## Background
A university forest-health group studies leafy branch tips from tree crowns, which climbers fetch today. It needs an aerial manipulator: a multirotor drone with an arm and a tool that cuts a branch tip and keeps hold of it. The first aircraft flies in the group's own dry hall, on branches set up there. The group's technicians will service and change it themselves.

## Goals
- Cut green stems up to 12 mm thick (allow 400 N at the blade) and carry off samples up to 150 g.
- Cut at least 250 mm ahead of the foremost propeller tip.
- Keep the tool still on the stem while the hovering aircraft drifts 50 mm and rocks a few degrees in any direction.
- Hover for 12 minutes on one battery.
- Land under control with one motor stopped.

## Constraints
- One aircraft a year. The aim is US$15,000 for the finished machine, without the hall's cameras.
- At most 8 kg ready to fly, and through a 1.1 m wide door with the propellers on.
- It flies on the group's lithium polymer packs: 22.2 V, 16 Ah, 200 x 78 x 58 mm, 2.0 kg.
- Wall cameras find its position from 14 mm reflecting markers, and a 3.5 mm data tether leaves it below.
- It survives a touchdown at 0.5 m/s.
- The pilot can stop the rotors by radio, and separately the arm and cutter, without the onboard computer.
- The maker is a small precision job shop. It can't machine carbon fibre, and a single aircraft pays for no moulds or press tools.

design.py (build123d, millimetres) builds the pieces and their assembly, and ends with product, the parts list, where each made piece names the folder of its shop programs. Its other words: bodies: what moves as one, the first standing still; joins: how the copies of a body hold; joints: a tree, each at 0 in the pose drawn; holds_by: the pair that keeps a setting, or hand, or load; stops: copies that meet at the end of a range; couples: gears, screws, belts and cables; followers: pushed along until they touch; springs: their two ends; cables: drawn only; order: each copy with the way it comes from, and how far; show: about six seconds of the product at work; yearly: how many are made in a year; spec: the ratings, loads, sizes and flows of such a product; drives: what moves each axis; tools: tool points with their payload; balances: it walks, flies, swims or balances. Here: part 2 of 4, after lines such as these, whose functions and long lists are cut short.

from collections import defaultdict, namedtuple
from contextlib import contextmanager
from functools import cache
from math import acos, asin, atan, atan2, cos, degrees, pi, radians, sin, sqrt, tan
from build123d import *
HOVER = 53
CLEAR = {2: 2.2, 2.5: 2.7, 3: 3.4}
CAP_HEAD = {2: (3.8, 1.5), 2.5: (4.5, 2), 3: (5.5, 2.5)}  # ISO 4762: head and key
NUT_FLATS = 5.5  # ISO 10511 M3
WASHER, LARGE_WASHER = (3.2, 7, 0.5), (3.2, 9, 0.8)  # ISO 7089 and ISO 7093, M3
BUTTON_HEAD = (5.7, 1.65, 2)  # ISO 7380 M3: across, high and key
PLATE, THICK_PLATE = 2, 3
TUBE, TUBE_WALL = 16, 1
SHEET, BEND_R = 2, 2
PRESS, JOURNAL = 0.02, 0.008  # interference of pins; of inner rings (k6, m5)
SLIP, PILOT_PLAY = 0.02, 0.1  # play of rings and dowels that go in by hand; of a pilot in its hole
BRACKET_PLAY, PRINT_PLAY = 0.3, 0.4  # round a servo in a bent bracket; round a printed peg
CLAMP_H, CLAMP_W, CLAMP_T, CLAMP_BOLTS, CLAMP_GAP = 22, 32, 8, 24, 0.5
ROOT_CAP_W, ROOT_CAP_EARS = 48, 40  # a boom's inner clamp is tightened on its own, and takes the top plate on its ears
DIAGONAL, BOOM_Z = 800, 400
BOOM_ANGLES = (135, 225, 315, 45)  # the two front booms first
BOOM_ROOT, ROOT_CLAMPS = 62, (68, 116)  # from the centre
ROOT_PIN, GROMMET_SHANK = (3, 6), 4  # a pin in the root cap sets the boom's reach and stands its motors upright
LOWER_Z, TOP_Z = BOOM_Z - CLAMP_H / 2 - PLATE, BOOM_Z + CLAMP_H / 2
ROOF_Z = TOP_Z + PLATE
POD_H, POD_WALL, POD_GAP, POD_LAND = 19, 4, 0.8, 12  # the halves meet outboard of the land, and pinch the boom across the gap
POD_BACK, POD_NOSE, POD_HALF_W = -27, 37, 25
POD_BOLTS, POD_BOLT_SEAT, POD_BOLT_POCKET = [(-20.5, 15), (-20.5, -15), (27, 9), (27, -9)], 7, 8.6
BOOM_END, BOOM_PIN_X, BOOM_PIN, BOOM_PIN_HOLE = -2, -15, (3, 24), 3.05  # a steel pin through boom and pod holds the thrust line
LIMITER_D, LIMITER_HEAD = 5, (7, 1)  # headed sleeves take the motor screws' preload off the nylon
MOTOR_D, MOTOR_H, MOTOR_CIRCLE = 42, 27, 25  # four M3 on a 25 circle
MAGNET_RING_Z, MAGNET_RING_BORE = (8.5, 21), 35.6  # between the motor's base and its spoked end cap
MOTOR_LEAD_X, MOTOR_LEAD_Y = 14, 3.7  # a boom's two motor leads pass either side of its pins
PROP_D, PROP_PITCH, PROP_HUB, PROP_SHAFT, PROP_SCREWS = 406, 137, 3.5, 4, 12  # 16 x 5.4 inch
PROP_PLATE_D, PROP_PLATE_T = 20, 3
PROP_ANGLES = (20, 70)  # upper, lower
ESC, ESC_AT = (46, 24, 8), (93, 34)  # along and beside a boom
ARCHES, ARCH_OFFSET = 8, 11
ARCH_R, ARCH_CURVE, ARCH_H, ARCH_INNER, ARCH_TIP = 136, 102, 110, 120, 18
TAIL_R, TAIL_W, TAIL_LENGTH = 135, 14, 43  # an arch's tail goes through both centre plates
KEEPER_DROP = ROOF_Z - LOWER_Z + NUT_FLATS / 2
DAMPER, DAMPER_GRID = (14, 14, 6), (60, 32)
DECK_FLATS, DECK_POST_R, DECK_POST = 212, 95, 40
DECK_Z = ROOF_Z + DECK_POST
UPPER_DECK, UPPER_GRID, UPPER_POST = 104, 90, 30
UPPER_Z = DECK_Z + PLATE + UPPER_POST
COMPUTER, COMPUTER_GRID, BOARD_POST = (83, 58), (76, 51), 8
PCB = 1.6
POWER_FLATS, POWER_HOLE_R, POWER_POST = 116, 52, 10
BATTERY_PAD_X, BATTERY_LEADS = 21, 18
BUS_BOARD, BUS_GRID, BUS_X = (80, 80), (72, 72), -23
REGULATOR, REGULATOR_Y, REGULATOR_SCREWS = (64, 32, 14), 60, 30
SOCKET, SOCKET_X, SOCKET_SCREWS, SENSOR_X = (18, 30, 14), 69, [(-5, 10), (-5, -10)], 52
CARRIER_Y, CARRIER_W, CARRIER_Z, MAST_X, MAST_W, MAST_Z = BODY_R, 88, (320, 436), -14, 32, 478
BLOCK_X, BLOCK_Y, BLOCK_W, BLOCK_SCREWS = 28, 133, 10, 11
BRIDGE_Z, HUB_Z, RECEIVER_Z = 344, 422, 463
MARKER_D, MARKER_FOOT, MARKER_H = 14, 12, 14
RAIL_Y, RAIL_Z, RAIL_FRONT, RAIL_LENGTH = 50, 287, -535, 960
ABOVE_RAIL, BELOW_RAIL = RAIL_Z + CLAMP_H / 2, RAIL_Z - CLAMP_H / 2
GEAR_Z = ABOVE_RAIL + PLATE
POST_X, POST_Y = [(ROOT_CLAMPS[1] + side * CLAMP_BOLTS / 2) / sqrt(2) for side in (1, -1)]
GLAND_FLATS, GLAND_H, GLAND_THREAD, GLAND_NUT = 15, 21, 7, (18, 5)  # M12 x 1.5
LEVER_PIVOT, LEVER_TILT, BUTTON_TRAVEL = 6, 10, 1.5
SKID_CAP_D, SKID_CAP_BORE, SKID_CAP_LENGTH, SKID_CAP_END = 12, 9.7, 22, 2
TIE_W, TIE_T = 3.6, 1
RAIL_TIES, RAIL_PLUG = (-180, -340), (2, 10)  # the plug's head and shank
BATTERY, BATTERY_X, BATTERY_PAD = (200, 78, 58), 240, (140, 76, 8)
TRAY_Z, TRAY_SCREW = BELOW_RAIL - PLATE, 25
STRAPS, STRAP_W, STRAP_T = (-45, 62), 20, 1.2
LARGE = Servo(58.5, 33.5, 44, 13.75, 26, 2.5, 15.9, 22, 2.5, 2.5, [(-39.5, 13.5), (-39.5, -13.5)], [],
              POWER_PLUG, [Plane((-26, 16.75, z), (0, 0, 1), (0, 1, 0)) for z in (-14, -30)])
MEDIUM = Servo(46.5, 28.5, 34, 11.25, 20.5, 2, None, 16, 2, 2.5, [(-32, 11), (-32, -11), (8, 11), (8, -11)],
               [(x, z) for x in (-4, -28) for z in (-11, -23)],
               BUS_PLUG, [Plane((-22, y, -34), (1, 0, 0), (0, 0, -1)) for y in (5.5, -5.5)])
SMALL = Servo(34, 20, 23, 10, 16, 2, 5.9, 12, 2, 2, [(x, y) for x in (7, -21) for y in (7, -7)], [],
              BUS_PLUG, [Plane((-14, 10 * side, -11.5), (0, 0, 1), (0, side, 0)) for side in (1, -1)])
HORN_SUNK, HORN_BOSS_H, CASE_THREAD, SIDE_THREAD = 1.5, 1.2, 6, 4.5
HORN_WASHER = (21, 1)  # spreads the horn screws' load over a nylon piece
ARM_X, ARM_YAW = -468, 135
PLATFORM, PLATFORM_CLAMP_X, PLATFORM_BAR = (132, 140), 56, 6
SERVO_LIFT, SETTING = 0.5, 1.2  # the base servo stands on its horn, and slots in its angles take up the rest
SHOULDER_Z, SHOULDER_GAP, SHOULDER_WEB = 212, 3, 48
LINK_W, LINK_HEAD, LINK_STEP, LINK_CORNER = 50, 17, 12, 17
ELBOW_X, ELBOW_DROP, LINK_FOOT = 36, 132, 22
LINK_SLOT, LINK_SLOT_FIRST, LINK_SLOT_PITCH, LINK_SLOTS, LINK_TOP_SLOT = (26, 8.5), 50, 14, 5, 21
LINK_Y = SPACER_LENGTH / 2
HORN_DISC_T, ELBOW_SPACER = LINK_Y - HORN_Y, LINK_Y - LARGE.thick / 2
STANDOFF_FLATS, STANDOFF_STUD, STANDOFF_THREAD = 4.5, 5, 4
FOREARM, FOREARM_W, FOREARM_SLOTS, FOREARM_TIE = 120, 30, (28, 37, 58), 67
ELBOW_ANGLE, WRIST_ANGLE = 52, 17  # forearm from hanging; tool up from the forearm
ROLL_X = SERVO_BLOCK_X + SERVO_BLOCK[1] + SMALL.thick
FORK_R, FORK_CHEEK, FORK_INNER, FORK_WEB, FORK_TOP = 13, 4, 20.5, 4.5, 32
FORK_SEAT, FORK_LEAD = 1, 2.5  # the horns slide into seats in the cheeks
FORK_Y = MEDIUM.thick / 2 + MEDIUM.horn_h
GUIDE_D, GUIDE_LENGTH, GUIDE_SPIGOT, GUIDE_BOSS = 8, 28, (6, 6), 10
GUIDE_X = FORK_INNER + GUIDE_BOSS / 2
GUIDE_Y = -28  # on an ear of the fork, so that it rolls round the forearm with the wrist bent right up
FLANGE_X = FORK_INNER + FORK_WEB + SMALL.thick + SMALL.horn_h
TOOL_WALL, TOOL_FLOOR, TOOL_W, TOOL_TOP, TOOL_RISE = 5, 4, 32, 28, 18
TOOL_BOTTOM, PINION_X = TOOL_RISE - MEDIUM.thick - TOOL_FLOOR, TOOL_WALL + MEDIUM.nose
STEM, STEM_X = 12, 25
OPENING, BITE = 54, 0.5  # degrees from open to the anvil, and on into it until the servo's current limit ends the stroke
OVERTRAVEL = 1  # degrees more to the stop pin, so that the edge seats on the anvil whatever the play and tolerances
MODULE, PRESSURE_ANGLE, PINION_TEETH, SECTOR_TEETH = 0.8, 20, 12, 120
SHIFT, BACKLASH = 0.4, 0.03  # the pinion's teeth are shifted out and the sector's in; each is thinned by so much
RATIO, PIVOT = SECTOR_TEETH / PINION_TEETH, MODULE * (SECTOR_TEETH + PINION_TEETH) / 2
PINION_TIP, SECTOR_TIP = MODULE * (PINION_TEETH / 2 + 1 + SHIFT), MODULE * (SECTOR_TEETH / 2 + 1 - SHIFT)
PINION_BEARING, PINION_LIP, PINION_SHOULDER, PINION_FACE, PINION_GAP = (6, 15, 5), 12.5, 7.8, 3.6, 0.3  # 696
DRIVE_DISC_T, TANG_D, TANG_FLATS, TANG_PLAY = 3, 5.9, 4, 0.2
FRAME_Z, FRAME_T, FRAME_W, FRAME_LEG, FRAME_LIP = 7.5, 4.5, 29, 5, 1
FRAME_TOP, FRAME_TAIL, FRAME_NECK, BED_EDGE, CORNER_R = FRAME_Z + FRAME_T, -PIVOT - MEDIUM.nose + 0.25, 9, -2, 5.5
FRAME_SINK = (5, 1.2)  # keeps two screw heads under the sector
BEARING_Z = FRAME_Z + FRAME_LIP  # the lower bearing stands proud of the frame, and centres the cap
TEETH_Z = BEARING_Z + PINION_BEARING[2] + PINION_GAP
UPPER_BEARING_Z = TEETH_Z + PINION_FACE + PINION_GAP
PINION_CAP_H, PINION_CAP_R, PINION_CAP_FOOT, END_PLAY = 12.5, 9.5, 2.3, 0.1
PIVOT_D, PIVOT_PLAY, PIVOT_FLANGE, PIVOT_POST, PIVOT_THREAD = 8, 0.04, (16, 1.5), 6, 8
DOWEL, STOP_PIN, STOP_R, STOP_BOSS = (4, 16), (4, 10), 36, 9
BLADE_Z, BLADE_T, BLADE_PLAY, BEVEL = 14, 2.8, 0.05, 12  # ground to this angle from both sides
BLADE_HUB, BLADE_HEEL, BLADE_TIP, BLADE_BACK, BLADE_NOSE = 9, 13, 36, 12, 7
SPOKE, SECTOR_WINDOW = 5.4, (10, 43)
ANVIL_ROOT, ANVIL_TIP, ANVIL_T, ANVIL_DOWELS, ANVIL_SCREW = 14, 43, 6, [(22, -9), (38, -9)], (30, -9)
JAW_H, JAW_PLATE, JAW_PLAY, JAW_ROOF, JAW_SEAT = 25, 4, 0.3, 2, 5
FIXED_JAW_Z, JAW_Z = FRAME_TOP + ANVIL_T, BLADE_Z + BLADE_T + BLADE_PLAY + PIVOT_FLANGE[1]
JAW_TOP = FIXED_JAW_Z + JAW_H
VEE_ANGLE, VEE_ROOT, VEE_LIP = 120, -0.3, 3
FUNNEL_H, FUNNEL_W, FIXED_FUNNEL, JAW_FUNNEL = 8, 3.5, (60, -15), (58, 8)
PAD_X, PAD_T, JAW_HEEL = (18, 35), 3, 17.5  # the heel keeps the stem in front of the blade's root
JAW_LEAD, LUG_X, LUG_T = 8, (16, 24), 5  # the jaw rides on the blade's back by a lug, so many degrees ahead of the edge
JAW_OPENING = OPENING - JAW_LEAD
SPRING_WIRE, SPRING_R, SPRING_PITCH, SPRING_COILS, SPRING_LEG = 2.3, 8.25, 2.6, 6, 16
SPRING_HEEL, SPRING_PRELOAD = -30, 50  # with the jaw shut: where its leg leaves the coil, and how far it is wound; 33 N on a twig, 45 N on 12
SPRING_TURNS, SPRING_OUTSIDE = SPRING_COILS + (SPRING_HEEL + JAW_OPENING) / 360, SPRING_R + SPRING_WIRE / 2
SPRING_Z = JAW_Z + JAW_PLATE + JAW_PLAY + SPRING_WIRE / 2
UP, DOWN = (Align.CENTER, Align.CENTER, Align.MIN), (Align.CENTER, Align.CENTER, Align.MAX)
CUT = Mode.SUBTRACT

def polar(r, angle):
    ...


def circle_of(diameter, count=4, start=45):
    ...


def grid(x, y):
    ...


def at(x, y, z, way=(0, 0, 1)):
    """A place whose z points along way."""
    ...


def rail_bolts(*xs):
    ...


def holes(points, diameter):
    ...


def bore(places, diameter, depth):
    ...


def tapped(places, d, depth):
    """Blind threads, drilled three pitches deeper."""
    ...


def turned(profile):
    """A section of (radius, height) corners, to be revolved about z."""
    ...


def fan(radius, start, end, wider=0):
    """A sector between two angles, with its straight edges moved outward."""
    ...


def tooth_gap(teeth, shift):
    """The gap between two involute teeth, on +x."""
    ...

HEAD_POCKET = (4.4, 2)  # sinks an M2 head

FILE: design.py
def make_wrist_fork():
    outer, floor, seat = FORK_Y + FORK_CHEEK, FORK_Y + BRACKET_PLAY / 2, (MEDIUM.horn + BRACKET_PLAY) / 2
    with BuildPart() as fork:
        with BuildSketch(Plane.XZ):
            Polygon((0, -FORK_R), (FORK_INNER + FORK_WEB, -FORK_R), (FORK_INNER + FORK_WEB, FORK_R), (0, FORK_R), align=None)
            Circle(FORK_R)
            holes(circle_of(MEDIUM.circle), CLEAR[2] + 0.2)
            Circle(4, mode=CUT)
        extrude(amount=outer, both=True)
        with BuildSketch():
            RectangleRounded(2 * FORK_INNER, 2 * (FORK_Y - FORK_SEAT), 1.5)
        extrude(amount=FORK_R, both=True, mode=CUT)
        with BuildSketch(Plane.XZ):
            Circle(seat)
            Polygon((0, -seat), (0, seat), (-FORK_R, seat + 1), (-FORK_R, -seat - 1), align=None)
        extrude(amount=floor, both=True, mode=CUT)
        with BuildSketch():  # lead-in for the horns' faces
            Polygon((FORK_LEAD - FORK_R, -floor), (FORK_LEAD - FORK_R, floor), (-FORK_R, floor + 1), (-FORK_R, -floor - 1), align=None)
        extrude(amount=FORK_R, both=True, mode=CUT)
        fillet(fork.edges().filter_by(Axis.Z).group_by(Axis.X)[-1], 3)
        ear, web_top = GUIDE_Y - GUIDE_BOSS / 2, FORK_TOP - GUIDE_SPIGOT[1]
        with BuildSketch(Plane.YZ.offset(FORK_INNER)):
            Polygon((-outer + 5, FORK_R), (outer - 5, FORK_R), (SMALL.width / 2 + 1, web_top), (ear, web_top), (ear, FORK_TOP - GUIDE_BOSS),
                    align=None)
        extrude(amount=FORK_WEB)
        with Locations((GUIDE_X, GUIDE_Y, FORK_TOP)):
            Box(GUIDE_BOSS, GUIDE_BOSS, GUIDE_BOSS, align=DOWN)
        bore([(GUIDE_X, GUIDE_Y, FORK_TOP)], GUIDE_SPIGOT[0] + PRINT_PLAY, GUIDE_SPIGOT[1])
        screws = [at(FORK_INNER, y, -x, (-1, 0, 0)) for x, y in SMALL.holes]
        bore(screws, CLEAR[2] + 0.2, FORK_WEB)
        bore(screws, *HEAD_POCKET)
    return fork.part


def make_horn_washer():
    """It has the holes of the medium and of the small horn."""
    with BuildPart() as washer:
        with BuildSketch():
            Circle(HORN_WASHER[0] / 2)
            holes(circle_of(MEDIUM.circle) + circle_of(SMALL.circle, start=0), CLEAR[2])
            Circle(3, mode=CUT)
        extrude(amount=HORN_WASHER[1])
    return washer.part


def make_lead_guide():
    with BuildPart() as guide:
        Cylinder(GUIDE_D / 2, GUIDE_LENGTH, align=UP)
        fillet(guide.edges().group_by(Axis.Z)[-1], 1.5)
        Cylinder(GUIDE_SPIGOT[0] / 2, GUIDE_SPIGOT[1] - 0.5, align=DOWN)
        bore([at(GUIDE_D, 0, GUIDE_LENGTH / 2, (1, 0, 0))], 3, 2 * GUIDE_D)
        with Locations((0, 0, GUIDE_LENGTH)):  # the lead is pressed in from the tip, since its plugs don't pass the eye
            Box(2 * GUIDE_D, 2, GUIDE_LENGTH / 2, align=DOWN, mode=CUT)
    return guide.part


# ---------------------------------------------------------------- tool


FLANGE_POCKET = HORN_WASHER[1] + HEAD_POCKET[1]


def make_tool_body():
    floor, reach = TOOL_BOTTOM + TOOL_FLOOR, TOOL_WALL + MEDIUM.length + 1
    with BuildPart() as body:
        with BuildSketch(Plane.XZ):
            Polygon((0, TOOL_BOTTOM), (reach, TOOL_BOTTOM), (reach, floor), (TOOL_WALL, floor), (TOOL_WALL, TOOL_TOP), (0, TOOL_TOP), align=None)
            fillet([v for v in vertices() if v.X == 0], 1.5)
        extrude(amount=TOOL_W / 2, both=True)
        fillet(body.edges().filter_by(Axis.Z).group_by(Axis.X)[-1], 4)
        with BuildSketch(Plane.XY.offset(TOOL_BOTTOM)):  # under the servo's sockets
            with Locations((PINION_X - MEDIUM.sockets[0].origin.X, 0)):
                RectangleRounded(12, 17, 1.5)
            with Locations((PINION_X + 5, 0)):
                Circle(8)
        extrude(amount=TOOL_FLOOR, mode=CUT)
        bore([(PINION_X - x, y, floor) for x, y in MEDIUM.holes], CLEAR[2.5] + 0.2, TOOL_FLOOR)
        bore([at(TOOL_WALL, y, z, (1, 0, 0)) for y, z in circle_of(SMALL.circle)], CLEAR[2] + 0.2, TOOL_WALL)
        flange = [at(TOOL_WALL, 0, 0, (1, 0, 0))]
        bore(flange, SMALL.boss + BRACKET_PLAY, TOOL_WALL)
        bore(flange, HORN_WASHER[0] + PRINT_PLAY, FLANGE_POCKET)
    return body.part


FRAME_SCREWS = [(-PIVOT - x, y) for x, y in MEDIUM.holes]  # the first two lie under the sector, the others hold the cap too
PINION_SEAT, STOP_BOSS_Z = PINION_BEARING[1] + SLIP, BLADE_Z - 0.5


def frame_outline():
    half = FRAME_W / 2
    with BuildSketch() as outline:
        Polygon((FRAME_TAIL, -half), (ANVIL_TIP, -half), (ANVIL_TIP, -6), (ANVIL_TIP - 6, BED_EDGE), (FRAME_NECK, BED_EDGE), (FRAME_NECK, FRAME_NECK),
                (FRAME_SCREWS[0][0] + 4, half), (FRAME_TAIL, half), align=None)
        fillet([v for v in vertices() if not FRAME_TAIL + 1 < v.X < ANVIL_TIP - 1], 2)
        fillet([v for v in vertices() if FRAME_SCREWS[0][0] < v.X < FRAME_NECK + 1], CORNER_R)
    return outline.sketch


def make_anvil_frame():
    with BuildPart() as frame:
        with BuildSketch(Plane.XY.offset(FRAME_Z)):
            add(frame_outline())
        extrude(amount=FRAME_T)
        with Locations(*FRAME_SCREWS):
            Cylinder(FRAME_LEG / 2, FRAME_Z, align=UP)
        with Locations((0, 0, FRAME_TOP)):
            Cylinder(PIVOT_FLANGE[0] / 2, BLADE_Z - FRAME_TOP, align=UP)
            with Locations((-STOP_R, 0)):
                Cylinder(STOP_BOSS / 2, STOP_BOSS_Z - FRAME_TOP, align=UP)
        bore([(-PIVOT, 0, FRAME_TOP)], PINION_LIP, FRAME_T)
        bore([(-PIVOT, 0, FRAME_TOP)], PINION_SEAT, FRAME_T - FRAME_LIP)
        chamfer(frame.edges().filter_by(GeomType.CIRCLE).filter_by(lambda e: abs(2 * e.radius - PINION_SEAT) < 0.01).sort_by(Axis.Z)[-1], 0.3)
        bore([(0, 0, BLADE_Z)], PIVOT_POST, BLADE_Z)
        bore([(x, y, BLADE_Z) for x, y in [(-STOP_R, 0), *ANVIL_DOWELS]], DOWEL[0] + SLIP, BLADE_Z)
        bore([(*ANVIL_SCREW, FRAME_TOP)], 3, FRAME_T)
        bore([(x, y, FRAME_TOP) for x, y in FRAME_SCREWS], CLEAR[2.5], FRAME_TOP)
        bore([(x, y, FRAME_TOP) for x, y in FRAME_SCREWS[:2]], *FRAME_SINK)
    return frame.part


def drive_disc_outline():
    with BuildSketch() as outline:
        Circle(MEDIUM.horn / 2)
        holes(circle_of(MEDIUM.circle), CLEAR[2])
        with BuildSketch(mode=CUT):
            Circle((TANG_D + TANG_PLAY) / 2)
            Rectangle(2 * TANG_D, TANG_FLATS + TANG_PLAY, mode=Mode.INTERSECT)
    return outline.sketch


def make_drive_disc():
    """It passes the horn's torque to the pinion's tang, and none of the teeth's side load to the servo."""
    with BuildPart() as disc:
        extrude(drive_disc_outline(), DRIVE_DISC_T)
    return disc.part


TANG_Z, PINION_END, PINION_JOURNAL = MEDIUM.horn_h + PINION_GAP, UPPER_BEARING_Z + PINION_BEARING[2], (PINION_BEARING[0] + JOURNAL) / 2


def pinion_section(journal=PINION_JOURNAL):
    shoulder, top = PINION_SHOULDER / 2, TEETH_Z + PINION_FACE
    return [(0, TANG_Z), (TANG_D / 2 - 0.3, TANG_Z), (TANG_D / 2, TANG_Z + 0.3), (TANG_D / 2, BEARING_Z - 0.5), (journal, BEARING_Z),
            (journal, TEETH_Z - PINION_GAP), (shoulder, TEETH_Z - PINION_GAP), (shoulder, TEETH_Z), (PINION_TIP, TEETH_Z), (PINION_TIP, top),
            (shoulder, top), (shoulder, UPPER_BEARING_Z), (journal, UPPER_BEARING_Z), (journal, PINION_END - 0.3), (journal - 0.3, PINION_END),
            (0, PINION_END)]


def make_pinion():
    with BuildPart() as pinion:
        revolve(turned(pinion_section()), Axis.Z)
        with BuildSketch(Plane.XY.offset(TEETH_Z)):
            with PolarLocations(0, PINION_TEETH, 180 / PINION_TEETH):
                add(tooth_gap(PINION_TEETH, SHIFT))
        extrude(amount=PINION_FACE, mode=CUT)
        with Locations(*[(0, side * (TANG_FLATS + TANG_D) / 2, TANG_Z) for side in (1, -1)]):
            Box(2 * TANG_D, TANG_D, DRIVE_DISC_T, align=UP, mode=CUT)
    return pinion.part


CAP_SCREWS = [(x + PIVOT, y) for x, y in FRAME_SCREWS[2:]]
CAP_FLOOR = FRAME_TOP + PINION_CAP_H - PINION_END - END_PLAY
CAP_BROW, CAP_RELIEF = CAP_FLOOR + PINION_BEARING[2] + 0.5, 0.5


def pinion_cap_outline():
    half = [(FRAME_TAIL + PIVOT, FRAME_W / 2), (CAP_SCREWS[0][0] + 4, FRAME_W / 2), polar(PINION_CAP_R, 45)]
    with BuildSketch() as outline:
        Polygon(*half, *[(x, -y) for x, y in half[::-1]], align=None)
        fillet([v for v in vertices() if v.X < 0], 2)
        Circle(PINION_CAP_R)
    return outline.sketch


def make_pinion_cap():
    """Drawn on its back, about the pinion's axis; its foot is open toward the sector."""
    with BuildPart() as cap:
        extrude(pinion_cap_outline(), PINION_CAP_H)
        bore([(0, 0, PINION_CAP_H)], PINION_SEAT, PINION_CAP_H - CAP_FLOOR)
        chamfer(cap.edges().group_by(Axis.Z)[-1].filter_by(lambda e: e.is_closed), 0.3)
        bore([(0, 0, CAP_FLOOR)], PINION_LIP, CAP_RELIEF)
        with Locations((PINION_CAP_FOOT, 0, CAP_BROW)):
            Box(FRAME_W, FRAME_W, PINION_CAP_H, align=(Align.MIN, Align.CENTER, Align.MIN), mode=CUT)
        bore([(x, y, PINION_CAP_H) for x, y in CAP_SCREWS], CLEAR[2.5], PINION_CAP_H)
    return cap.part


PIVOT_FOOT, SPIGOT_R, JOURNAL_R = FRAME_Z + 0.5, (PIVOT_POST - SLIP) / 2, (PIVOT_D - PIVOT_PLAY) / 2
PIVOT_SECTION = [(0, PIVOT_FOOT), (SPIGOT_R - 0.3, PIVOT_FOOT), (SPIGOT_R, PIVOT_FOOT + 0.3), (SPIGOT_R, BLADE_Z), (JOURNAL_R, BLADE_Z),
                 (JOURNAL_R, JAW_Z - PIVOT_FLANGE[1]), (PIVOT_FLANGE[0] / 2, JAW_Z - PIVOT_FLANGE[1]), (PIVOT_FLANGE[0] / 2, JAW_Z),
                 (PIVOT_POST / 2, JAW_Z), (PIVOT_POST / 2, JAW_TOP - 0.5), (PIVOT_POST / 2 - 0.5, JAW_TOP), (0, JAW_TOP)]


def make_pivot_post():
    """Its flange keeps the blade flat on the frame's boss; the jaw turns above it."""
    with BuildPart() as post:
        revolve(turned(PIVOT_SECTION), Axis.Z)
        tapped([at(0, 0, PIVOT_FOOT, (0, 0, -1))], 3, PIVOT_THREAD)
    return post.part


def blade_outline():
    """Drawn shut: the knife ahead of the pivot, and behind it the sector's blank, whose spokes meet the stop pin."""
    open_end, pin = 180 - OPENING, STOP_PIN[0] / 2
    with BuildSketch() as outline:
        Polygon((0, 0), (BLADE_TIP, 0), (BLADE_TIP, BLADE_NOSE), (LUG_X[1], BLADE_BACK), (-BLADE_HUB, BLADE_BACK), align=None)
        add(fan(SECTOR_TIP, open_end, 180, pin + SPOKE))
        Circle(BLADE_HUB)
        fillet([v for v in vertices() if Vector(v).length < BLADE_TIP / 2 or v.X > 0 and v.Y > 0], 2)
        with BuildSketch(mode=CUT) as window:
            add(fan(SECTOR_WINDOW[1], open_end, 180 + BITE + OVERTRAVEL, pin))
            Circle(SECTOR_WINDOW[0], mode=CUT)
            fillet(window.vertices(), 1.5)
        Circle(PIVOT_D / 2, mode=CUT)
    return outline.sketch


def make_blade():
    width, pitch = BLADE_T / 2 / tan(radians(BEVEL)), 360 / SECTOR_TEETH
    with BuildPart() as blade:
        extrude(blade_outline(), BLADE_T)
        with BuildSketch():
            gaps = round(OPENING / pitch) + 7
            with PolarLocations(0, gaps, 180 - OPENING - 3 * pitch, gaps * pitch):
                add(tooth_gap(SECTOR_TEETH, -SHIFT))
        extrude(amount=BLADE_T, mode=CUT)
        with BuildSketch(Plane.YZ.offset(BLADE_HEEL)):
            for face in (0, BLADE_T):
                Polygon((0, BLADE_T / 2), (width, face), (0, face), align=None)
        extrude(amount=BLADE_TIP, mode=CUT)
    return blade.part


def make_anvil():
    """The edge lands on acetal, which is renewed when it is worn."""
    with BuildPart() as anvil:
        with BuildSketch():
            Polygon((ANVIL_ROOT, -FRAME_W / 2), (ANVIL_TIP, -FRAME_W / 2), (ANVIL_TIP, -5), (BLADE_TIP + 0.5, 0), (ANVIL_ROOT, 0), align=None)
            fillet(vertices().group_by(Axis.Y)[0], 2)
            holes(ANVIL_DOWELS, DOWEL[0] + PILOT_PLAY)
            holes([ANVIL_SCREW], CLEAR[3])
        extrude(amount=ANVIL_T)
    return anvil.part


def make_fixed_jaw():
    back, vee = -FRAME_W / 2, (VEE_LIP - VEE_ROOT) * tan(radians(VEE_ANGLE / 2))
    lip, (tip_x, tip_y) = (STEM_X + vee, VEE_LIP), FIXED_FUNNEL
    with BuildPart() as jaw:
        with BuildSketch():
            Polygon((SPRING_OUTSIDE, back), (ANVIL_TIP, back), (tip_x - FUNNEL_W / 2, tip_y - FUNNEL_W), FIXED_FUNNEL, lip, (STEM_X, VEE_ROOT),
                    (STEM_X - vee, VEE_LIP), (JAW_HEEL, VEE_LIP), (SPRING_OUTSIDE, -SPRING_LEG / 2), align=None)
            fillet(vertices().group_by(Axis.X)[-2:][0] + vertices().group_by(Axis.X)[-1], 1.5)
        extrude(amount=JAW_H)
        with BuildSketch(Plane.XZ):  # the horn slopes down from the vee
            Polygon((PAD_X[1], JAW_H), (ANVIL_TIP, FUNNEL_H), (tip_x, FUNNEL_H), (tip_x, JAW_H), align=None)
        extrude(amount=FRAME_W + FUNNEL_W + 2, both=True, mode=CUT)
        with BuildSketch(Plane.XY.offset(JAW_H)):  # a roof steadies the post, and keeps jaw and spring on it
            Polygon((0, PIVOT_POST), (-PIVOT_POST * 0.6, -PIVOT_POST * 0.8), (SPRING_OUTSIDE, back), (JAW_HEEL, back), (JAW_HEEL, VEE_LIP),
                    align=None)
            Circle(PIVOT_POST)
        extrude(amount=-JAW_ROOF)
        bore([(0, 0, JAW_H)], PIVOT_POST + JAW_PLAY, JAW_ROOF)
        Cylinder(JAW_HEEL + 2 * JAW_PLAY, JAW_Z + JAW_PLATE + JAW_PLAY - FIXED_JAW_Z, align=UP, mode=CUT)
        bore([at(x, y, 0, (0, 0, -1)) for x, y in ANVIL_DOWELS], DOWEL[0] + PRINT_PLAY / 2, FRAME_Z + DOWEL[1] + 0.5 - FIXED_JAW_Z)
        bore([(*ANVIL_SCREW, JAW_H)], CLEAR[3], JAW_H)
        bore([(*ANVIL_SCREW, JAW_H)], WASHER[1] + PRINT_PLAY, JAW_H - JAW_SEAT)
    return jaw.part


def make_holding_jaw():
    """Drawn shut. A web carries finger and lug; the spring's leg lies against the finger's rear face."""
    face, height, (tip_x, tip_y) = VEE_LIP + PAD_T, JAW_TOP - JAW_Z, JAW_FUNNEL
    rear = [((SPRING_OUTSIDE - y * sin(radians(SPRING_HEEL))) / cos(radians(SPRING_HEEL)), y) for y in (face + 8, face)]
    behind_lug = [Vector(x, BLADE_BACK + LUG_T).rotate(Axis.Z, JAW_LEAD) for x in LUG_X[::-1]]
    with BuildPart() as jaw:
        with BuildSketch():
            Circle(SPRING_OUTSIDE)
            add(fan(JAW_HEEL, -OPENING, OPENING))
            Polygon((0, 0), (JAW_HEEL, face), (PAD_X[1] + 1, face + 5), *behind_lug, polar(SPRING_OUTSIDE, 120), align=None)
            fillet(vertices().sort_by(Axis.Y)[-2:], 1)
        extrude(amount=JAW_PLATE)
        Cylinder(SPRING_R - SPRING_WIRE / 2 - 0.8, height - JAW_ROOF - JAW_PLAY, align=UP)
        with BuildSketch():
            Polygon(*rear, (PAD_X[1] + 1, face), (PAD_X[1] + 1, face + 5), align=None)
        extrude(amount=height)
        with BuildSketch():  # its horn leads the stem up on to the pad
            Polygon((PAD_X[1] + 0.5, face + 5), (PAD_X[1] + 0.5, VEE_LIP + 0.5), JAW_FUNNEL, (tip_x - 1, tip_y + FUNNEL_W), align=None)
            fillet(vertices().sort_by(Axis.X)[-2:], 1.5)
        extrude(amount=FUNNEL_H)
        with BuildSketch(Plane.XY.offset(JAW_PLATE).rotated((0, 0, JAW_LEAD))):
            with Locations((sum(LUG_X) / 2, BLADE_BACK + LUG_T / 2)):
                RectangleRounded(LUG_X[1] - LUG_X[0], LUG_T, 1)
        extrude(amount=BLADE_Z + JAW_PLAY - JAW_Z - JAW_PLATE)
        bore([(0, 0, height)], PIVOT_POST + JAW_PLAY, height)
    return jaw.part


def make_jaw_pad():
    with BuildPart() as pad:
        with BuildSketch():
            RectangleRounded(PAD_X[1] - PAD_X[0], JAW_TOP - JAW_Z, 1)
        extrude(amount=PAD_T)
    return pad.part


SPRING_ENDS = [Plane((SPRING_R, 0, 0), z_dir=(0, 1, 0)).location,
               Rot(0, 0, -360 * SPRING_TURNS) * Plane((SPRING_R, 0, SPRING_PITCH * SPRING_TURNS), z_dir=(0, -1, 0)).location]


def make_jaw_spring():
    """Left-handed, so that the opening jaw winds it up; drawn with the jaw open, the jaw's leg below."""
    with BuildPart() as spring:
        with BuildLine() as coil:
            Helix(SPRING_PITCH, SPRING_PITCH * SPRING_TURNS, SPRING_R, lefthand=True)
        with BuildSketch(SPRING_ENDS[0]):
            Circle(SPRING_WIRE / 2)
        sweep(path=coil.line, is_frenet=True)
        with Locations(*SPRING_ENDS):
            Cylinder(SPRING_WIRE / 2, SPRING_LEG, align=UP)
    return spring.part


# ---------------------------------------------------------------- bought parts


def make_screw(d, length):
    head, key = CAP_HEAD[d]
    with BuildPart() as screw:
        Cylinder(d / 2, length, align=DOWN)
        Cylinder(head / 2, d, align=UP)
        with BuildSketch(Plane.XY.offset(d)):
            RegularPolygon(key / 2, 6, major_radius=False)
        extrude(amount=-0.55 * d, mode=CUT)
    return screw.part


def make_tray_screw():
    head, height, key = BUTTON_HEAD
    with BuildPart() as screw:
        Cylinder(head / 2, height, align=UP)
        fillet(screw.edges().group_by(Axis.Z)[-1], height - 0.25)
        Cylinder(1.5, TRAY_SCREW, align=DOWN)
        with BuildSketch(Plane.XY.offset(height)):
            RegularPolygon(key / 2, 6, major_radius=False)
        extrude(amount=-1, mode=CUT)
    return screw.part


def make_tapping_screw(d, length, head):
    with BuildPart() as screw:
        revolve(turned([(0, -length), (0.3, -length), (d / 2, 0.8 * d - length), (d / 2, 0), (head / 2, 0), (head / 2, 0.48 * d),
                        (head / 3, 0.83 * d), (0, 0.83 * d)]), Axis.Z)
        with Locations((0, 0, 0.83 * d)), PolarLocations(0, 2, 0, 180):
            Box(d, d / 4, d / 2.5, align=DOWN, mode=CUT)
    return screw.part


def make_nut(d=3, flats=NUT_FLATS, height=2.4, collar=1.6):
    with BuildPart() as nut:
        with BuildSketch():
            RegularPolygon(flats / 2, 6, major_radius=False)
        extrude(amount=height)
        if collar:
            Cylinder(flats / 2 - 0.3, height + collar, align=UP)
        Hole(d / 2)
    return nut.part


def make_sleeve(inner, outer, length):
    """A stock spacer or washer."""
    with BuildPart() as sleeve:
        Cylinder(outer / 2, length, align=UP)
        Hole(inner / 2)
    return sleeve.part


def make_limiter():
    with BuildPart() as limiter:
        Cylinder(LIMITER_HEAD[0] / 2, LIMITER_HEAD[1], align=UP)
        Cylinder(LIMITER_D / 2, POD_WALL, align=DOWN)
        Hole(WASHER[0] / 2)
    return limiter.part


def make_elbow_standoff():
    with BuildPart() as standoff:
        with BuildSketch():
            RegularPolygon(STANDOFF_FLATS / 2, 6, major_radius=False)
        extrude(amount=ELBOW_SPACER)
        Cylinder(LARGE.m / 2, STANDOFF_STUD, align=DOWN)
        bore([(0, 0, ELBOW_SPACER)], LARGE.m, STANDOFF_THREAD)
    return standoff.part


def make_pin(d, length):
    with BuildPart() as pin:
        Cylinder(d / 2, length, align=UP)
        chamfer(pin.edges().filter_by(GeomType.CIRCLE), d / 10)
    return pin.part


def make_ring(bore_d, outer, width, outside):
    """The outer ring of a ball bearing, with its balls and shields, or the inner ring."""
    split_d = bore_d + 0.32 * (outer - bore_d)
    with BuildPart() as ring:
        Cylinder((outer if outside else split_d) / 2, width, align=UP)
        Hole((split_d + 0.2 if outside else bore_d) / 2)
        chamfer(ring.edges().filter_by(GeomType.CIRCLE).group_by(SortBy.RADIUS)[-1 if outside else 0], 0.3)
        if outside:
            bore([at(0, 0, width), at(0, 0, 0, (0, 0, -1))], outer - 0.32 * (outer - bore_d), 0.3)
    return ring.part


def make_motor_base():
    with BuildPart() as base:
        revolve(turned([(4.1, 0), (MOTOR_D / 2 - 3, 0), (MOTOR_D / 2 - 0.5, 4), (MOTOR_D / 2 - 0.5, 8), (MOTOR_D / 2 - 2, 8),
                        (MOTOR_D / 2 - 2, 5), (7, 5), (7, 22), (4.1, 22)]), Axis.Z)
        bore([(x, y, 5) for x, y in circle_of(MOTOR_CIRCLE)], 3, 5)
        bore([(x, y, 5) for x, y in circle_of(2 * MOTOR_LEAD_X - 2, 4, 0)], 8, 5)
    return base.part


def make_motor_windings():
    with BuildPart() as stator:
        with BuildSketch(Plane.XY.offset(7)):
            Circle(17.5)
            Circle(7, mode=CUT)
            with PolarLocations(15, 12, 15):
                Rectangle(10, 1.5, mode=CUT)
        extrude(amount=14.5)
    return stator.part


def make_motor_magnet_ring():
    with BuildPart() as ring:
        with BuildSketch(Plane.XY.offset(MAGNET_RING_Z[0])):
            Circle(MOTOR_D / 2)
            Circle(MAGNET_RING_BORE / 2, mode=CUT)
        extrude(amount=MAGNET_RING_Z[1] - MAGNET_RING_Z[0])
    return ring.part


def make_motor_bell():
    r, bore_r, seam = MOTOR_D / 2, MAGNET_RING_BORE / 2, MAGNET_RING_Z[1]
    with BuildPart() as bell:
        revolve(turned([(0, 0.5), (4, 0.5), (4, 22.5), (bore_r, 22.5), (bore_r, seam), (r - 0.3, seam), (r, seam + 0.3), (r, 23), (r - 1.5, 24.5),
                        (10, 24.5), (10, MOTOR_H), (PROP_SHAFT / 2, MOTOR_H), (PROP_SHAFT / 2, MOTOR_H + 5), (0, MOTOR_H + 5)]), Axis.Z)
        with BuildSketch(Plane.XY.offset(22)):
            with PolarLocations(14, 6):
                RectangleRounded(6, 9, 2)
        extrude(amount=3, mode=CUT)
        bore([(x, y, MOTOR_H) for x, y in circle_of(PROP_SCREWS, 2, 0)], 3, 4)
    return bell.part


# A propeller's radius, chord and thickness
BLADE_ROWS = [(7, 15, 3), (18, 19, 3), (40, 31, 3.2), (70, 38, 3), (110, 34, 2.4), (150, 26, 1.8), (185, 17, 1.2), (PROP_D / 2, 7, 0.8)]


def make_propeller(hand):
    with BuildPart() as propeller:
        for r, chord, thick in BLADE_ROWS:
            with BuildSketch(Plane.YZ.offset(r)):
                Ellipse(chord / 2, thick / 2, rotation=hand * min(degrees(atan(PROP_PITCH / (2 * pi * r))), 0.5 * (r - BLADE_ROWS[0][0])))
        blade = loft()
        add(blade.rotate(Axis.Z, 180))
        Cylinder(PROP_PLATE_D / 2 + 1, PROP_HUB)
        with Locations((0, 0, PROP_HUB / 2), Pos(0, 0, -PROP_HUB / 2) * Rot(180, 0, 0)):
            Cylinder(PROP_PLATE_D / 2 + 0.5, 2, align=UP, mode=CUT)
        Hole(PROP_SHAFT / 2)
        with Locations(*circle_of(PROP_SCREWS, 2, 0)):
            Hole(1.6)
    return propeller.part


def make_case(size, radius=2, sockets=(), threads=()):
    """A cased or sleeved board that stands on z = 0, with socket wells in its lid and M3 threads in its base."""
    with BuildPart() as case:
        Box(*size, align=UP)
        fillet(case.edges().filter_by(Axis.Z), radius)
        chamfer(case.edges().group_by(Axis.Z)[-1], min(1, radius / 2))
        for x, y, length, width in sockets:
            with Locations((x, y, size[2])):
                Box(length, width, 1, align=DOWN, mode=CUT)
        for x, y in threads:
            bore([at(x, y, 0, (0, 0, -1))], 3, 5)
    return case.part


def make_regulator():
    fins = [(0, y, REGULATOR[0] - 10, 2) for y in range(-12, 13, 4)]
    return make_case(REGULATOR, 2, fins, [(side * REGULATOR_SCREWS / 2, 0) for side in (1, -1)])


def make_battery_socket():
    with BuildPart() as socket:
        add(make_case(SOCKET, threads=SOCKET_SCREWS))
        bore([at(SOCKET[0] / 2, side * BATTERY_LEADS / 2, SOCKET[2] / 2, (1, 0, 0)) for side in (1, -1)], 7, 10)
    return socket.part


def make_battery_plug():
    with BuildPart() as plug:
        add(make_case(SOCKET))
        with Locations(*[at(-SOCKET[0] / 2, side * BATTERY_LEADS / 2, SOCKET[2] / 2, (1, 0, 0)) for side in (1, -1)]):
            Cylinder(3.5, 9, align=DOWN)
    return plug.part


def make_computer():
    with BuildPart() as computer:
        with BuildSketch():
            RectangleRounded(*COMPUTER, 3)
            holes(grid(*COMPUTER_GRID), 3.2)
        extrude(amount=PCB)
        with Locations((0, 0, PCB)):
            Box(44, 36, 4, align=UP)
            with GridLocations(5.2, 1, 9, 1):
                Box(2, 36, 18, align=UP)
            with GridLocations(COMPUTER[0] - 14, 18, 2, 2):
                Box(14, 15, 13, align=UP)
            with GridLocations(1, COMPUTER[1] - 8, 1, 2):
                Box(58, 8, 9, align=UP)
    return computer.part


def make_battery():
    with BuildPart() as battery:
        Box(*BATTERY, align=DOWN)
        fillet(battery.edges(), 3)
    return battery.part


def make_current_sensor():
    with BuildPart() as sensor:
        Box(8, 14, SOCKET[2], align=UP)
        bore([at(4, 0, SOCKET[2] / 2, (1, 0, 0))], 7, 8)
    return sensor.part


def make_strap():
    height = BATTERY[2] + BATTERY_PAD[2] + PLATE
    with BuildPart() as strap:
        with BuildSketch(Plane.YZ):
            with Locations((0, -height / 2)):
                RectangleRounded(BATTERY[1] + 2 * STRAP_T, height + 2 * STRAP_T, 1.5)
                Rectangle(BATTERY[1], height, mode=CUT)
            end = -height - STRAP_T / 2
            Polygon((-30, end), (-30, end - 2), (20, end - 8), (22, end - 11), (20, end - 45), (21.2, end - 45), (23.2, end - 10.6),
                    (20.6, end - 6.8), (-20, end - 2), (-20, end), align=None)
        extrude(amount=STRAP_W / 2, both=True)
    return strap.part

def make_tie(bundle, head):
    """A cable tie drawn tight round an outline, with its head at a point of it."""
    with BuildPart() as tie:
        with BuildSketch():
            add(bundle)
            offset(amount=TIE_T)
            with Locations(head):
                Rectangle(5, 5)
            add(bundle, mode=CUT)
        extrude(amount=TIE_W / 2, both=True)
    return tie.part


def make_esc_tie():
    with BuildSketch() as bundle:
        Rectangle(ESC[1], ESC[2] + PLATE)
    return make_tie(bundle.sketch, (0, (ESC[2] + PLATE) / 2 + 1.5))


def make_bar_tie(width, thick, lead):
    """A tie round a flat bar and a lead that lies along the middle of its +y face."""
    with BuildSketch() as bundle:
        half = [(width / 2, -thick), (width / 2, 0), (lead[0] / 2, lead[1])]
        Polygon(*half, *[(-x, y) for x, y in half[::-1]], align=None)
    return make_tie(bundle.sketch, (0, lead[1] + 1.5))


def make_skid_cap():
    with BuildPart() as cap:
        Cylinder(SKID_CAP_D / 2, SKID_CAP_LENGTH, align=DOWN)
        fillet(cap.edges().group_by(Axis.Z)[-1], 2)
        bore([(0, 0, -SKID_CAP_END)], SKID_CAP_BORE, SKID_CAP_LENGTH)
    return cap.part


def make_rail_plug(shank=RAIL_PLUG[1]):
    with BuildPart() as plug:
        Cylinder(TUBE / 2, RAIL_PLUG[0], align=UP)
        fillet(plug.edges().group_by(Axis.Z)[-1], 1)
        Cylinder(TUBE / 2 - TUBE_WALL + 0.2, shank, align=DOWN)
        chamfer(plug.edges().group_by(Axis.Z)[0], 0.8)
        bore([(0, 0, 0)], TUBE - 6, shank)
    return plug.part


def make_gland():
    with BuildPart() as gland:
        Cylinder(GLAND_FLATS / 2 - 0.3, GLAND_H, align=UP)
        fillet(gland.edges().group_by(Axis.Z)[-1], 3)
        with BuildSketch(Plane.XY, Plane.XY.offset(7)):
            RegularPolygon(GLAND_FLATS / 2, 6, major_radius=False)
        extrude(amount=5.5)
        Cylinder(6, GLAND_THREAD, align=DOWN)
        Hole(3.5)
    return gland.part


def make_boom_grommet():
    with BuildPart() as grommet:
        add(make_rail_plug(GROMMET_SHANK))
        Hole(MOTOR_LEAD_Y + 2.1)
    return grommet.part


def make_marker_foot():
    with BuildPart() as foot:
        revolve(turned([(0, 0), (MARKER_FOOT / 2, 0), (MARKER_FOOT / 2, 2), (3, MARKER_H - MARKER_D / 2 + 0.5),
                        (0, MARKER_H - MARKER_D / 2 + 0.5)]), Axis.Z)
    return foot.part


def make_marker_ball():
    with BuildPart() as ball:
        with Locations((0, 0, MARKER_H)):
            Sphere(MARKER_D / 2)
        split(bisect_by=Plane.XY.offset(MARKER_H - MARKER_D / 2 + 0.5))
    return ball.part


def make_toggle():
    with BuildPart() as switch:
        with Locations((0, 0, -SHEET)):
            Box(17.5, 29, 20, align=DOWN)
            Cylinder(6, 12, align=UP)
            with Locations((0, 4.5, -20), (0, -4.5, -20)):
                Box(6.3, 0.8, 8, align=DOWN)
        bore([(0, 0, LEVER_PIVOT + 4)], 8.1, 8.1)
    return switch.part


def make_toggle_lever():
    with BuildPart() as lever:
        with Locations(Pos(0, 0, LEVER_PIVOT) * Rot(LEVER_TILT, 0, 0)):
            Sphere(4)
            Cone(1.8, 2.5, 18, align=UP)
    return lever.part


def make_bezel():
    with BuildPart() as bezel:
        Cylinder(6, 22, align=DOWN)
        Cylinder(7.5, 1.5, align=UP)
    return bezel.part


def make_amber_lamp():
    with BuildPart() as lamp:
        add(make_bezel())
        Cylinder(6.5, 7, align=UP)
        fillet(lamp.edges().group_by(Axis.Z)[-1], 4.5)
    return lamp.part


def make_arming_button():
    with BuildPart() as button:
        add(make_bezel())
        bore([(0, 0, 1.5)], 9.1, 7.5 + BUTTON_TRAVEL)
    return button.part


def make_arming_button_cap():
    with BuildPart() as cap:
        with Locations((0, 0, 4)):
            Cylinder(4.5, 10, align=DOWN)
        fillet(cap.edges().group_by(Axis.Z)[-1], 1)
    return cap.part


def case_holes(servo):
    """Each tapped hole of a servo's case, with its depth."""
    faces = [(-servo.thick, -1)] + [(0, 1)] * (servo is not SMALL)
    return ([(at(x, y, z, (0, 0, way)), CASE_THREAD) for x, y in servo.holes for z, way in faces]
            + [(at(x, side * servo.width / 2, z, (0, side, 0)), SIDE_THREAD) for x, z in servo.side_holes for side in (1, -1)])


def horn_faces(servo, idler):
    return [Pos(0, 0, servo.horn_h)] + [Pos(0, 0, -servo.thick - servo.horn_h) * Rot(180, 0, 0)] * idler


def make_servo_case(servo, idler=False):
    with BuildPart() as case:
        with BuildSketch():
            with Locations((servo.nose - servo.length / 2, 0)):
                RectangleRounded(servo.length, servo.width, 2)
        extrude(amount=-servo.thick)
        for share in (0.2, 0.8):  # seams of the three-part case
            with BuildSketch(Plane.XY.offset(-servo.thick * share)):
                with Locations((servo.nose - servo.length / 2, 0)):
                    Rectangle(servo.length + 2, servo.width + 2)
                    RectangleRounded(servo.length - 0.6, servo.width - 0.6, 1.7, mode=CUT)
            extrude(amount=0.2, both=True, mode=CUT)
        bore(horn_faces(servo, idler), servo.horn + 0.6, servo.horn_h + HORN_SUNK + 0.1)
        bore([(0, 0, 0)], 6.1, servo.thick if idler else 10.1)
        for place, depth in case_holes(servo):
            bore([place], servo.m, depth)
        with Locations(*servo.sockets):
            Box(*servo.plug[:2], servo.plug.height - servo.plug.proud, align=DOWN, mode=CUT)
    return case.part


def make_servo_output(servo, idler=False):
    with BuildPart() as output:
        Cylinder(3, servo.thick if idler else 10, align=DOWN)
        with Locations(*horn_faces(servo, idler)):
            Cylinder(servo.horn / 2, servo.horn_h + HORN_SUNK, align=DOWN)
        bore([face * Pos(x, y) for face in horn_faces(servo, idler) for x, y in circle_of(servo.circle)], servo.horn_m, servo.horn_h + HORN_SUNK)
        if servo.boss:  # the pilot for what the horn carries
            with Locations(*horn_faces(servo, idler)):
                Cylinder(servo.boss / 2, HORN_BOSS_H, align=UP)
            chamfer(output.edges().filter_by(lambda e: not -servo.thick - servo.horn_h - 1 < e.center().Z < servo.horn_h + 1), 0.3)
        bore([face * Pos(0, 0, HORN_BOSS_H if servo.boss else 0) for face in horn_faces(servo, idler)], 4, 1)
    return output.part


def make_plug(size):
    with BuildPart() as plug:
        with Locations((0, 0, size.proud)):
            Box(*size[:3], align=DOWN)
        chamfer(plug.edges().filter_by(Axis.Z).group_by(Axis.Y)[-1], 1)  # its key
    return plug.part


# ---------------------------------------------------------------- where each copy goes, in the order of assembly

# Every screw that runs in a metal thread is set with thread locker. The cutter's teeth and pivot are greased.
# "glue" on the cutter's pins and the roll bearing is retaining compound; under the joint guard it is solder.
# "glue" under speed controllers, radios, relay, hub, sensor, dampers, markers and battery pad is double-sided tape, which peels off
# "press" on a plug is its own friction lock, and "tie" on a battery strap is hook and loop: a hand undoes both
PLACES, BODIES, JOINS, ORDER = defaultdict(list), defaultdict(list, frame=[]), [], []
BENCH = [ORDER]


def point(frame, *xyz):
    return [round(v, 3) for v in (frame * Pos(*xyz)).position]


def direction(frame, way=(0, 0, 1)):
    return [round(v, 5) + 0.0 for v in (frame * Pos(*way)).position - frame.position]


def copy_of(piece, place, body):
    PLACES[piece].append(place)
    BODIES[body].append(f"{piece}-{len(PLACES[piece])}")
    return BODIES[body][-1]


def put(piece, places, body="frame", way=(0, 0, 1), travel=25, join=None, **how):
    """Copies of a piece, each brought in along way of its own. join: what it is joined to, and how."""
    steps, names = defaultdict(list), []
    for place in [places] if isinstance(places, Location) else places:
        names.append(copy_of(piece, place, body))
        steps[tuple(direction(place, way))].append(names[-1])
    BENCH[-1].extend({"put": copies, **(how or {"from": list(side), "travel": travel})} for side, copies in steps.items())
    JOINS.extend([name, *join] for name in names if join)
    return names


def put_unit(parts, place, way=(0, 0, 1), travel=40):
    """The parts of one bought unit, each with its body."""
    names = [copy_of(piece, place, body) for piece, body in parts]
    BENCH[-1].append({"put": names, "from": direction(place, way), "travel": travel})
    return names


@contextmanager
def aside(name, frame, way, travel):
    """What is built on the bench first, and then brought in as one."""
    BENCH.append([])
    yield
    ORDER.append({"group": name, "steps": BENCH.pop()})
    BENCH[-1].append({"put": ["@" + name], "from": direction(frame, way), "travel": travel})


def spots(frame, points, z, up=1):
    return [frame * Pos(x, y, z) * Rot(0 if up > 0 else 180, 0, 0) for x, y in points]


def screws(size, places, body="frame"):
    return put("Screw " + size, places, body, travel=int(size.partition("x")[2]) + 2)


def nuts(places):
    return put("Lock nut", places, travel=8)


def washers(places, body="frame", piece="Washer", thick=WASHER[2], travel=13):
    """Lays a washer on each place, and gives the places on top of them."""
    put(piece, places, body, travel=travel)
    return [place * Pos(0, 0, thick) for place in places]


CRAFT = Pos(0, 0, HOVER)
BOOMS = [CRAFT * Rot(0, 0, angle) for angle in BOOM_ANGLES]
SIDES = [CRAFT, CRAFT * Rot(0, 0, 180)]
ACROSS = Plane(origin=(0, 0, 0), x_dir=(0, 1, 0), z_dir=(1, 0, 0)).location  # a flat piece that stands across x
BESIDE = Plane.XZ.location  # a flat piece that stands along x; its z is -y
POWER_BOARD = CRAFT * Pos(0, 0, LOWER_Z - POWER_POST) * Rot(180, 0, 0)
BUS = CRAFT * Pos(BUS_X, 0, GEAR_Z + BOARD_POST)
CARRIER = CRAFT * Pos(0, -CARRIER_Y, BOOM_Z) * BESIDE
MOTORS = [boom * Pos(DIAGONAL / 2, 0, BOOM_Z) * Rot(turn, 0, 0) * Pos(0, 0, POD_H) for boom in BOOMS for turn in (0, 180)]
TOGGLES = ("servo switch", "cutter switch")
RIGHT_HAND = [(k // 2 + k) % 2 == 0 for k in range(len(MOTORS))]

BASE = CRAFT * Pos(ARM_X, 0, 0)
ARM = BASE * Rot(0, 0, ARM_YAW)
SHOULDER = ARM * Pos(0, 0, SHOULDER_Z)
FORE = SHOULDER * Pos(ELBOW_X, 0, -ELBOW_DROP) * Rot(0, 90 - ELBOW_ANGLE, 0)
HAND = FORE * Pos(FOREARM, 0, 0) * Rot(0, -WRIST_ANGLE, 0)
TOOL = HAND * Pos(FLANGE_X, 0, 0)
SERVO_AT = {
    "Base": BASE * Pos(0, 0, BELOW_RAIL + SERVO_LIFT) * Rot(0, 180, 0),
    "Shoulder": SHOULDER * Plane((0, LARGE.thick / 2, 0), (0, 0, -1), (0, 1, 0)).location,
    "Elbow": SHOULDER * Plane((ELBOW_X, -LARGE.thick / 2, -ELBOW_DROP), (1, 0, 0), (0, -1, 0)).location,
    "Roll": FORE * Pos(ROLL_X, 0, 0) * ACROSS,
    "Pitch": FORE * Plane((FOREARM, MEDIUM.thick / 2, 0), (1, 0, 0), (0, 1, 0)).location,
    "Twist": TOOL * Plane((-SMALL.horn_h, 0, 0), (0, 0, -1), (1, 0, 0)).location,
    "Cutter": TOOL * Pos(PINION_X, 0, TOOL_RISE) * Rot(0, 0, 180),
}
PINION = TOOL * Pos(PINION_X, 0, TOOL_RISE)
HEAD = PINION * Pos(PIVOT, 0, 0)
BLADE, JAW = HEAD * Rot(0, 0, OPENING), HEAD * Rot(0, 0, JAW_OPENING)
JAW_SPRING = JAW * Pos(0, 0, SPRING_Z) * Rot(0, 0, SPRING_HEEL)
PLATFORM_TIE_Y = 8
PLATFORM_TIE = BASE * Pos((PLATFORM[0] - PLATFORM_BAR) / 2, PLATFORM_TIE_Y, BELOW_RAIL) * BESIDE
LINK_BAR = (LINK_W - LINK_SLOT[0]) / 2
LINK_TIES = [SHOULDER * Pos((LINK_BAR - LINK_W) / 2, side * LINK_Y, -LINK_SLOT_FIRST - (LINK_SLOTS - 2) * LINK_SLOT_PITCH) * Rot(0, 0, 90 + 90 * side)
             for side in (1, -1)]
# Size, idler, the bodies of case and output, stall torque in N m, gearing, grams, degrees a second
SERVOS = {
    "Base": (MEDIUM, False, "frame", "turntable", 3.0, 213, 82, 180),
    "Shoulder": (LARGE, True, "turntable", "upper arm", 10.6, 272, 165, 120),
    "Elbow": (LARGE, True, "upper arm", "forearm", 7.3, 152, 165, 180),
    "Roll": (SMALL, False, "forearm", "wrist", 1.5, 320, 36, 240),
    "Pitch": (MEDIUM, True, "wrist", "hand", 3.0, 213, 82, 240),
    "Twist": (SMALL, False, "hand", "tool", 1.5, 320, 36, 240),
    "Cutter": (MEDIUM, False, "tool", "pinion", 4.1, 353, 82, 240),
}
HORN_AT = {**SERVO_AT, "Base": ARM * Pos(0, 0, BELOW_RAIL + SERVO_LIFT) * Rot(0, 180, 0), "Elbow": FORE * Pos(0, -LARGE.thick / 2, 0) * BESIDE,
           "Pitch": HAND * Plane((0, MEDIUM.thick / 2, 0), (1, 0, 0), (0, 1, 0)).location}


def put_servo(name, way=(0, 0, 1)):
    case_body, output_body = SERVOS[name][2:4]
    parts = [copy_of(f"{name} servo", SERVO_AT[name], case_body), copy_of(f"{name} servo output", HORN_AT[name], output_body)]
    BENCH[-1].append({"put": parts, "from": direction(SERVO_AT[name], way), "travel": 50})


def on_horns(name, height, faces=(0, 1)):
    """Places at a height over a servo's horn (0) and its idler (1)."""
    return [HORN_AT[name] * face * Pos(0, 0, height) for k, face in enumerate(horn_faces(*SERVOS[name][:2])) if k in faces]


def horn_screws(name, size, grip, faces=(0, 1)):
    servo, _, _, body = SERVOS[name][:4]
    screws(size, [place * Pos(x, y) for place in on_horns(name, grip, faces) for x, y in circle_of(servo.circle)], body)


def put_plugs(name):
    """Shoulder and roll servo pass their lead on to the next one."""
    servo, _, body = SERVOS[name][:3]
    sockets = servo.sockets if name in ("Shoulder", "Roll") else servo.sockets[:1]
    put("Power plug" if servo is LARGE else "Bus plug", [SERVO_AT[name] * socket.location for socket in sockets], body, travel=6,
        join=(f"{name} servo-1", "press"))


def put_clamp_halves(frames, tubes, upper, piece="Clamp half", way=(0, 1, 0)):
    places = [frame * Rot(0 if upper else 180, 0, 0) * ACROSS for frame in frames]
    names = put(piece, places, way=way, travel=12)
    JOINS.extend([name, tube_name, "clamp"] for name, tube_name in zip(names, tubes))


def clamp_rails(xs, upper, tapped_half=False):
    put_clamp_halves(on_rails(*xs), ["Rail-1", "Rail-2"] * len(xs), upper, "Tapped clamp half" if tapped_half else "Clamp half")


def nuts_on_rails(xs, z, up):
    for x in xs:
        nuts(spots(CRAFT, rail_bolts(x), z, up))


def on_rails(*xs):
    return [CRAFT * Pos(x, side * RAIL_Y, RAIL_Z) for x in xs for side in (1, -1)]


def put_marker(place, on, body="frame"):
    foot, _ = put_unit([("Marker foot", body), ("Marker ball", body)], place, travel=5)
    JOINS.append([foot, on, "glue"])


def build_body():
    put("Lower plate", CRAFT * Pos(0, 0, LOWER_Z))
    power_holes = circle_of(2 * POWER_HOLE_R, 4, 0)
    put("Power board standoff", spots(CRAFT, power_holes, LOWER_Z, -1))
    screws("M3x6", spots(CRAFT, power_holes, LOWER_Z + PLATE))
    put("Power board", POWER_BOARD)
    screws("M3x6", spots(POWER_BOARD, power_holes, PCB))
    for place in [boom * Pos(ESC_AT[0], side * ESC_AT[1], LOWER_Z + PLATE) for boom in BOOMS for side in (1, -1)]:
        controller = put("Speed controller", place, join=("Lower plate-1", "glue"))[0]
        put("Controller tie", place * Pos(0, 0, (ESC[2] - PLATE) / 2) * ACROSS, in_place="tied", join=(controller, "tie"))
    inner, outer = [[boom * Pos(x, 0, BOOM_Z) for boom in BOOMS] for x in ROOT_CLAMPS]
    tubes = [f"Boom-{k + 1}" for k in range(len(BOOMS))]
    put_clamp_halves(inner, tubes, upper=False, piece="Tapped clamp half", way=(0, -1, 0))
    put_clamp_halves(outer, tubes, upper=False, way=(0, -1, 0))
    for k, boom in enumerate(BOOMS):
        colour, pod = "Front" if k < 2 else "Rear", boom * Pos(DIAGONAL / 2, 0, BOOM_Z)
        with aside(f"boom {k + 1}", boom, (0, 0, 1), 30):
            put("Boom", boom * Pos(BOOM_ROOT, 0, BOOM_Z))
            put("Boom grommet", boom * at(BOOM_ROOT, 0, BOOM_Z, (-1, 0, 0)), join=(tubes[k], "press"))
            put("Boom pin", pod * Pos(BOOM_PIN_X, 0, -BOOM_PIN[1] / 2))
            for n in (2 * k, 2 * k + 1):
                with aside(f"motor {n + 1}", MOTORS[n], (0, 0, 1), 20):
                    put(f"{colour} pod half", MOTORS[n] * Pos(0, 0, -POD_H))
                    names = [copy_of(piece, MOTORS[n], "frame") for piece in ("Motor base", "Motor windings")]
                    names += [copy_of(piece, MOTORS[n] * rotor_turn(n), f"rotor {n + 1}") for piece in ("Motor magnet ring", "Motor bell")]
                    BENCH[-1].append({"put": names, "from": direction(MOTORS[n]), "travel": 10})
                    screws("M3x10", washers(spots(MOTORS[n], circle_of(MOTOR_CIRCLE), -POD_WALL, -1), piece="Limiter", thick=LIMITER_HEAD[1]))
                if n == 2 * k:
                    put(f"{colour} nose cap", pod * Pos(POD_NOSE, 0, 0) * ACROSS, way=(0, -1, 0))
            screws("M3x20", washers(spots(pod, POD_BOLTS, POD_BOLT_SEAT)))
            put("Lock nut", washers(spots(pod, POD_BOLTS, -POD_BOLT_SEAT, -1)), travel=12)
    for k, root in enumerate(inner):
        with aside(f"root cap {k + 1}", CRAFT, (0, 0, 1), 12):
            put_clamp_halves([root], [tubes[k]], upper=True, piece="Root cap")
            put("Root pin", root * Pos(0, 0, CLAMP_H / 2 - ROOT_PIN[1]), join=(f"Root cap-{k + 1}", "press"))
    put_clamp_halves(outer, tubes, upper=True)
    bolts, ears = [[point(root, 0, side * span / 2, 0)[:2] for root in inner for side in (1, -1)] for span in (CLAMP_BOLTS, ROOT_CAP_EARS)]
    screws("M3x30", spots(CRAFT, bolts, TOP_Z))
    nuts(spots(CRAFT, bolts, LOWER_Z, -1))
    blocks = [(side * BLOCK_X, -BLOCK_Y) for side in (1, -1)]
    put("Carrier block", spots(CRAFT, blocks, BOOM_Z))
    deck_holes = circle_of(2 * DECK_POST_R, 4, 0)
    with aside("top plate", CRAFT, (0, 0, 1), 20):
        put("Top plate", CRAFT * Pos(0, 0, TOP_Z))
        put("Deck standoff", spots(CRAFT, deck_holes, ROOF_Z))
        screws("M3x8", spots(CRAFT, deck_holes, TOP_Z, -1))
    posts = grid(2 * POST_X, 2 * POST_Y)
    bolts = blocks + grid(2 * POST_Y, 2 * POST_X)
    screws("M3x8", spots(CRAFT, ears, ROOF_Z))
    screws("M3x35", spots(CRAFT, bolts, ROOF_Z))
    nuts(spots(CRAFT, bolts, LOWER_Z, -1))
    put("Post", spots(CRAFT, posts, LOWER_Z, -1))
    screws("M3x35", spots(CRAFT, posts, ROOF_Z))

    dampers = put("Damper", spots(CRAFT, grid(*DAMPER_GRID), ROOF_Z), join=("Top plate-1", "glue"))
    put("Flight controller", CRAFT * Pos(0, 0, ROOF_Z + DAMPER[2]))
    JOINS.extend([damper, "Flight controller-1", "glue"] for damper in dampers)
    with aside("decks", CRAFT, (0, 0, 1), 20):
        put("Computer deck", CRAFT * Pos(0, 0, DECK_Z))
        put("Board standoff", spots(CRAFT, grid(*COMPUTER_GRID), DECK_Z + PLATE))
        screws("M3x5", spots(CRAFT, grid(*COMPUTER_GRID), DECK_Z, -1))
        put("Computer", CRAFT * Pos(0, 0, DECK_Z + PLATE + BOARD_POST))
        screws("M3x5", spots(CRAFT, grid(*COMPUTER_GRID), DECK_Z + PLATE + BOARD_POST + PCB))
        put("Radio deck standoff", spots(CRAFT, grid(UPPER_GRID, UPPER_GRID), DECK_Z + PLATE))
        screws("M3x8", spots(CRAFT, grid(UPPER_GRID, UPPER_GRID), DECK_Z, -1))
        put("Radio deck", CRAFT * Pos(0, 0, UPPER_Z))
        screws("M3x8", spots(CRAFT, grid(UPPER_GRID, UPPER_GRID), UPPER_Z + PLATE))
        put("Telemetry radio", CRAFT * Pos(0, 0, UPPER_Z + PLATE), join=("Radio deck-1", "glue"))
    screws("M3x8", spots(CRAFT, deck_holes, DECK_Z + PLATE))
    for place in spots(BOOMS[1], [(88, -35), (82, 48)], DECK_Z + PLATE):  # unevenly, so that the cameras know the heading
        put_marker(place, "Computer deck-1")

    arches = [CRAFT * Rot(0, 0, k * 360 / ARCHES) * Pos(0, ARCH_OFFSET + THICK_PLATE / 2, ROOF_Z) * BESIDE for k in range(ARCHES)]
    names = put("Arch", arches, way=(0, 1, 0), travel=TAIL_LENGTH + 5)
    screws("M3x8", [arch * Pos(TAIL_R, -KEEPER_DROP, THICK_PLATE) for arch in arches])
    nuts([arch * Pos(TAIL_R, -KEEPER_DROP, 0) * Rot(180, 0, 0) for arch in arches])
    put("Crown", CRAFT * Pos(0, 0, ROOF_Z + ARCH_H))
    JOINS.extend(["Crown-1", name, "glue"] for name in names)
    put_marker(BOOMS[1] * Pos(131, -24, ROOF_Z), "Top plate-1")
    put_marker(BOOMS[1] * Pos(136, -9, LOWER_Z) * Rot(180, 0, 0), "Lower plate-1")

    put("Carrier", CARRIER)
    put("Tapping screw", spots(CARRIER, grid(2 * BLOCK_X, BLOCK_SCREWS), PLATE), travel=12)
    for piece, x, z in (("Wireless bridge", 0, BRIDGE_Z), ("USB hub", 0, HUB_Z), ("Receiver", MAST_X, RECEIVER_Z)):
        put(piece, CARRIER * Pos(x, z - BOOM_Z, PLATE), join=("Carrier-1", "glue"))


def rotor_turn(n):
    """Turns a bell from its boom's line to where its propeller stands."""
    return Rot(0, 0, (PROP_ANGLES[n % 2] - BOOM_ANGLES[n // 2]) * (-1) ** n)
